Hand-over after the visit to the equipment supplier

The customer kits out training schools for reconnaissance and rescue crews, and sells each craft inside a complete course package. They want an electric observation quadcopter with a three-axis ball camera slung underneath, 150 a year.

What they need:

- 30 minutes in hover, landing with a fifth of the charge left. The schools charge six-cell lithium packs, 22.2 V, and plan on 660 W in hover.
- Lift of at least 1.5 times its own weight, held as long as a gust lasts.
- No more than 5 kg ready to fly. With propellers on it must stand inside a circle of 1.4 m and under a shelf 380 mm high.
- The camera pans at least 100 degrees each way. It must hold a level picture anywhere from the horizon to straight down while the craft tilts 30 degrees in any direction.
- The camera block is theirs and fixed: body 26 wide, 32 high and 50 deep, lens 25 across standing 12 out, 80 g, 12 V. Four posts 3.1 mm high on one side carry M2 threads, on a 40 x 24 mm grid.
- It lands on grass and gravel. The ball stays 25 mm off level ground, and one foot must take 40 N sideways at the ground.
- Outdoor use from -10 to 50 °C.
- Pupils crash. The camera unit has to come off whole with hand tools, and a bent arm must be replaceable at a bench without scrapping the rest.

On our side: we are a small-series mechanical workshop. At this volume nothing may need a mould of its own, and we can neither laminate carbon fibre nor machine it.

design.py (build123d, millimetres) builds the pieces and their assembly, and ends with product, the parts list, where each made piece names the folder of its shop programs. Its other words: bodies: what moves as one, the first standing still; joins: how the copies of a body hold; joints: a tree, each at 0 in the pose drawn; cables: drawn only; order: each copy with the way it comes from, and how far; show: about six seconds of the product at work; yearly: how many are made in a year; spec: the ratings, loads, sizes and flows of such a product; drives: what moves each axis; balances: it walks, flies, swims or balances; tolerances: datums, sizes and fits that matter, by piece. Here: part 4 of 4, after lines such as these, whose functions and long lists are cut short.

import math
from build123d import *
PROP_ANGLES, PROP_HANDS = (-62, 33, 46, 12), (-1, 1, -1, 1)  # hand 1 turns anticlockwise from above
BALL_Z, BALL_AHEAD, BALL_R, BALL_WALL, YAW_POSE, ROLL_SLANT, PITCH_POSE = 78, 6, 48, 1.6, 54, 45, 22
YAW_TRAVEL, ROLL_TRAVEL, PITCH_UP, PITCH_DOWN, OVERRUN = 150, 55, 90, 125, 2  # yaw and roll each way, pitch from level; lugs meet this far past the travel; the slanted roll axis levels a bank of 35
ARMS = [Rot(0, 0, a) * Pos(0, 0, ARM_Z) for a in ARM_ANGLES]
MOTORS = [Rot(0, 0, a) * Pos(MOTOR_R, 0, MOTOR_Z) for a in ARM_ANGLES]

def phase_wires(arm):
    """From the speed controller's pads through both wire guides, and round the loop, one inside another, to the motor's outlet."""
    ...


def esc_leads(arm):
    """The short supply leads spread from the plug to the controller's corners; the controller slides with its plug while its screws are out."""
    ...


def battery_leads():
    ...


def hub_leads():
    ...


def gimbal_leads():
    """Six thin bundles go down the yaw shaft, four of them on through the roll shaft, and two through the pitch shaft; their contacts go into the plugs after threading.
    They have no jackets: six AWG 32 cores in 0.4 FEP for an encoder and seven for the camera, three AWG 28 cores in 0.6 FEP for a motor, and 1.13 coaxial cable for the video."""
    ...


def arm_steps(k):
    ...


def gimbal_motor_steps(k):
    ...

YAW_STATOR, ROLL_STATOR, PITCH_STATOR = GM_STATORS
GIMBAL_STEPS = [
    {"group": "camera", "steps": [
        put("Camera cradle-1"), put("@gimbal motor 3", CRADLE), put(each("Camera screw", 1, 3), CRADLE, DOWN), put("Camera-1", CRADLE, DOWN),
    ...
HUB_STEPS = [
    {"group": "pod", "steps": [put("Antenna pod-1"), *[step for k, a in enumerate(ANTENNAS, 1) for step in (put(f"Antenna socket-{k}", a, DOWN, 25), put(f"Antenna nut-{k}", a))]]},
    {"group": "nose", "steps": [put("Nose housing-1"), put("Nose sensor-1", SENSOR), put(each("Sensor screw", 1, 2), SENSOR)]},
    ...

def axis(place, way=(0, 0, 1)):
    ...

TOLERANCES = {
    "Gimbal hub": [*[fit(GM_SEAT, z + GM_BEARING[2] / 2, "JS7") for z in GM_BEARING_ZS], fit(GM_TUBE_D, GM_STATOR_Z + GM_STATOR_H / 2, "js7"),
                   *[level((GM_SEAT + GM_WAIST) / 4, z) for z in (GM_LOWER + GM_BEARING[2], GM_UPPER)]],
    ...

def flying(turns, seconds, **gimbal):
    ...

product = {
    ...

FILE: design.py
    "joints": [
        *[{"name": f"rotor {k + 1}", "type": "hinge", "on": "frame", "moves": f"rotor {k + 1}", **axis(MOTORS[k], (0, 0, PROP_HANDS[k]))} for k in range(4)],
        {"name": "yaw", "type": "hinge", "on": "frame", "moves": "yaw", **axis(YAW_STATOR), "range": [-YAW_TRAVEL - YAW_POSE, YAW_TRAVEL - YAW_POSE]},
        {"name": "roll", "type": "hinge", "on": "yaw", "moves": "roll", **axis(ROLL_STATOR), "range": [-ROLL_TRAVEL, ROLL_TRAVEL]},
        {"name": "pitch", "type": "hinge", "on": "roll", "moves": "camera", **axis(PITCH_STATOR), "range": [-PITCH_UP - PITCH_POSE, PITCH_DOWN - PITCH_POSE]},
    ],
    "drives": [
        *[{"joint": f"rotor {n}", "by": [f"Motor stator-{n}", f"Motor magnet ring-{n}"], "rated": 0.45, "peak": 0.6, "speed": 36000} for n in range(1, 5)],
        *[{"joint": joint, "by": [f"Gimbal stator-{n}", f"Gimbal magnet ring-{n}"], "rated": 0.08, "peak": 0.12, "speed": 120} for n, joint in enumerate(("yaw", "roll", "pitch"), 1)],
    ],
    "balances": True,  # it flies
    "tolerances": {name: {"general": "ISO 2768-mK", "features": features} for name, features in TOLERANCES.items()},
    # Rails: 22.2 V (25.2 full) from the pack's 80 A fuse through the 90 A XT90 plug, which is the isolator, and 8 AWG leads with 70 A lugs to the distribution board's 85 A terminals:
    #   Behind fuses of their own: 12 V 4 A to the gimbal board; the pack's voltage to the video radio (0.3 A);
    #   5 V 1 A to the flight controller, which feeds both receivers, the compass and the nose sensor.
    # Rotors: each has a 40 A speed controller, set to limit its motor to 24 A and its supply to 16 A (on a 30 A XT30 plug), with a signal lead and three phase wires in its arm.
    #   Disarming, or the radio's cut-off, stops all four.
    # Gimbal: its board takes 1.85 A at rated torque and 3.85 A at peak, on three contacts a pole, and has a bridge for each motor and an input for each encoder board.
    #   It reads the motors' current at a shunt, and cuts a stalled axis back to 0.3 A after 3 s. The camera lead carries 12 V from a fuse of its own and the inertial sensor's bus.
    #   An encoder's reading repeats three times a turn: at power-up each axis turns gently to its stop, and counts from there.
    #   The camera's plug has seven pins and the encoders' have six, so that neither fits the other's socket.
    #   Supply, command and video each have a plug on that board, so that the payload comes off whole.
    # The distribution board and the speed controllers are lacquered, all but their contacts and heat sinks.
    # In frost the pack wears a jacket of 5 mm foam, which comes in the craft's box and is not drawn.
    # Phase wires are soldered to the speed controllers' pads, and lacquered there. The small leads end in keyed plugs, which are not drawn
    "cables": [*[c for arm in ARMS for c in phase_wires(arm) + esc_leads(arm)], *battery_leads(), *hub_leads(), *gimbal_leads()],
    "order": [*[s for k in range(4) for s in arm_steps(k)], *[s for k in range(3) for s in gimbal_motor_steps(k)], *GIMBAL_STEPS, *HUB_STEPS],
    "show": [flying(3, 1.5, yaw=-YAW_POSE, pitch=-PITCH_POSE), flying(6, 1.5, yaw=-130, pitch=55), flying(8, 1, yaw=-60, roll=30, pitch=30),
             flying(10, 1, yaw=30, roll=-30, pitch=-45), flying(12, 1, yaw=0, roll=0, pitch=0)],
    "spec": {"grams": 4300, "volts": 22.2, "watts": 660, "run_hours": 0.5, "use": "outdoor", "celsius": [-10, 50]},
}
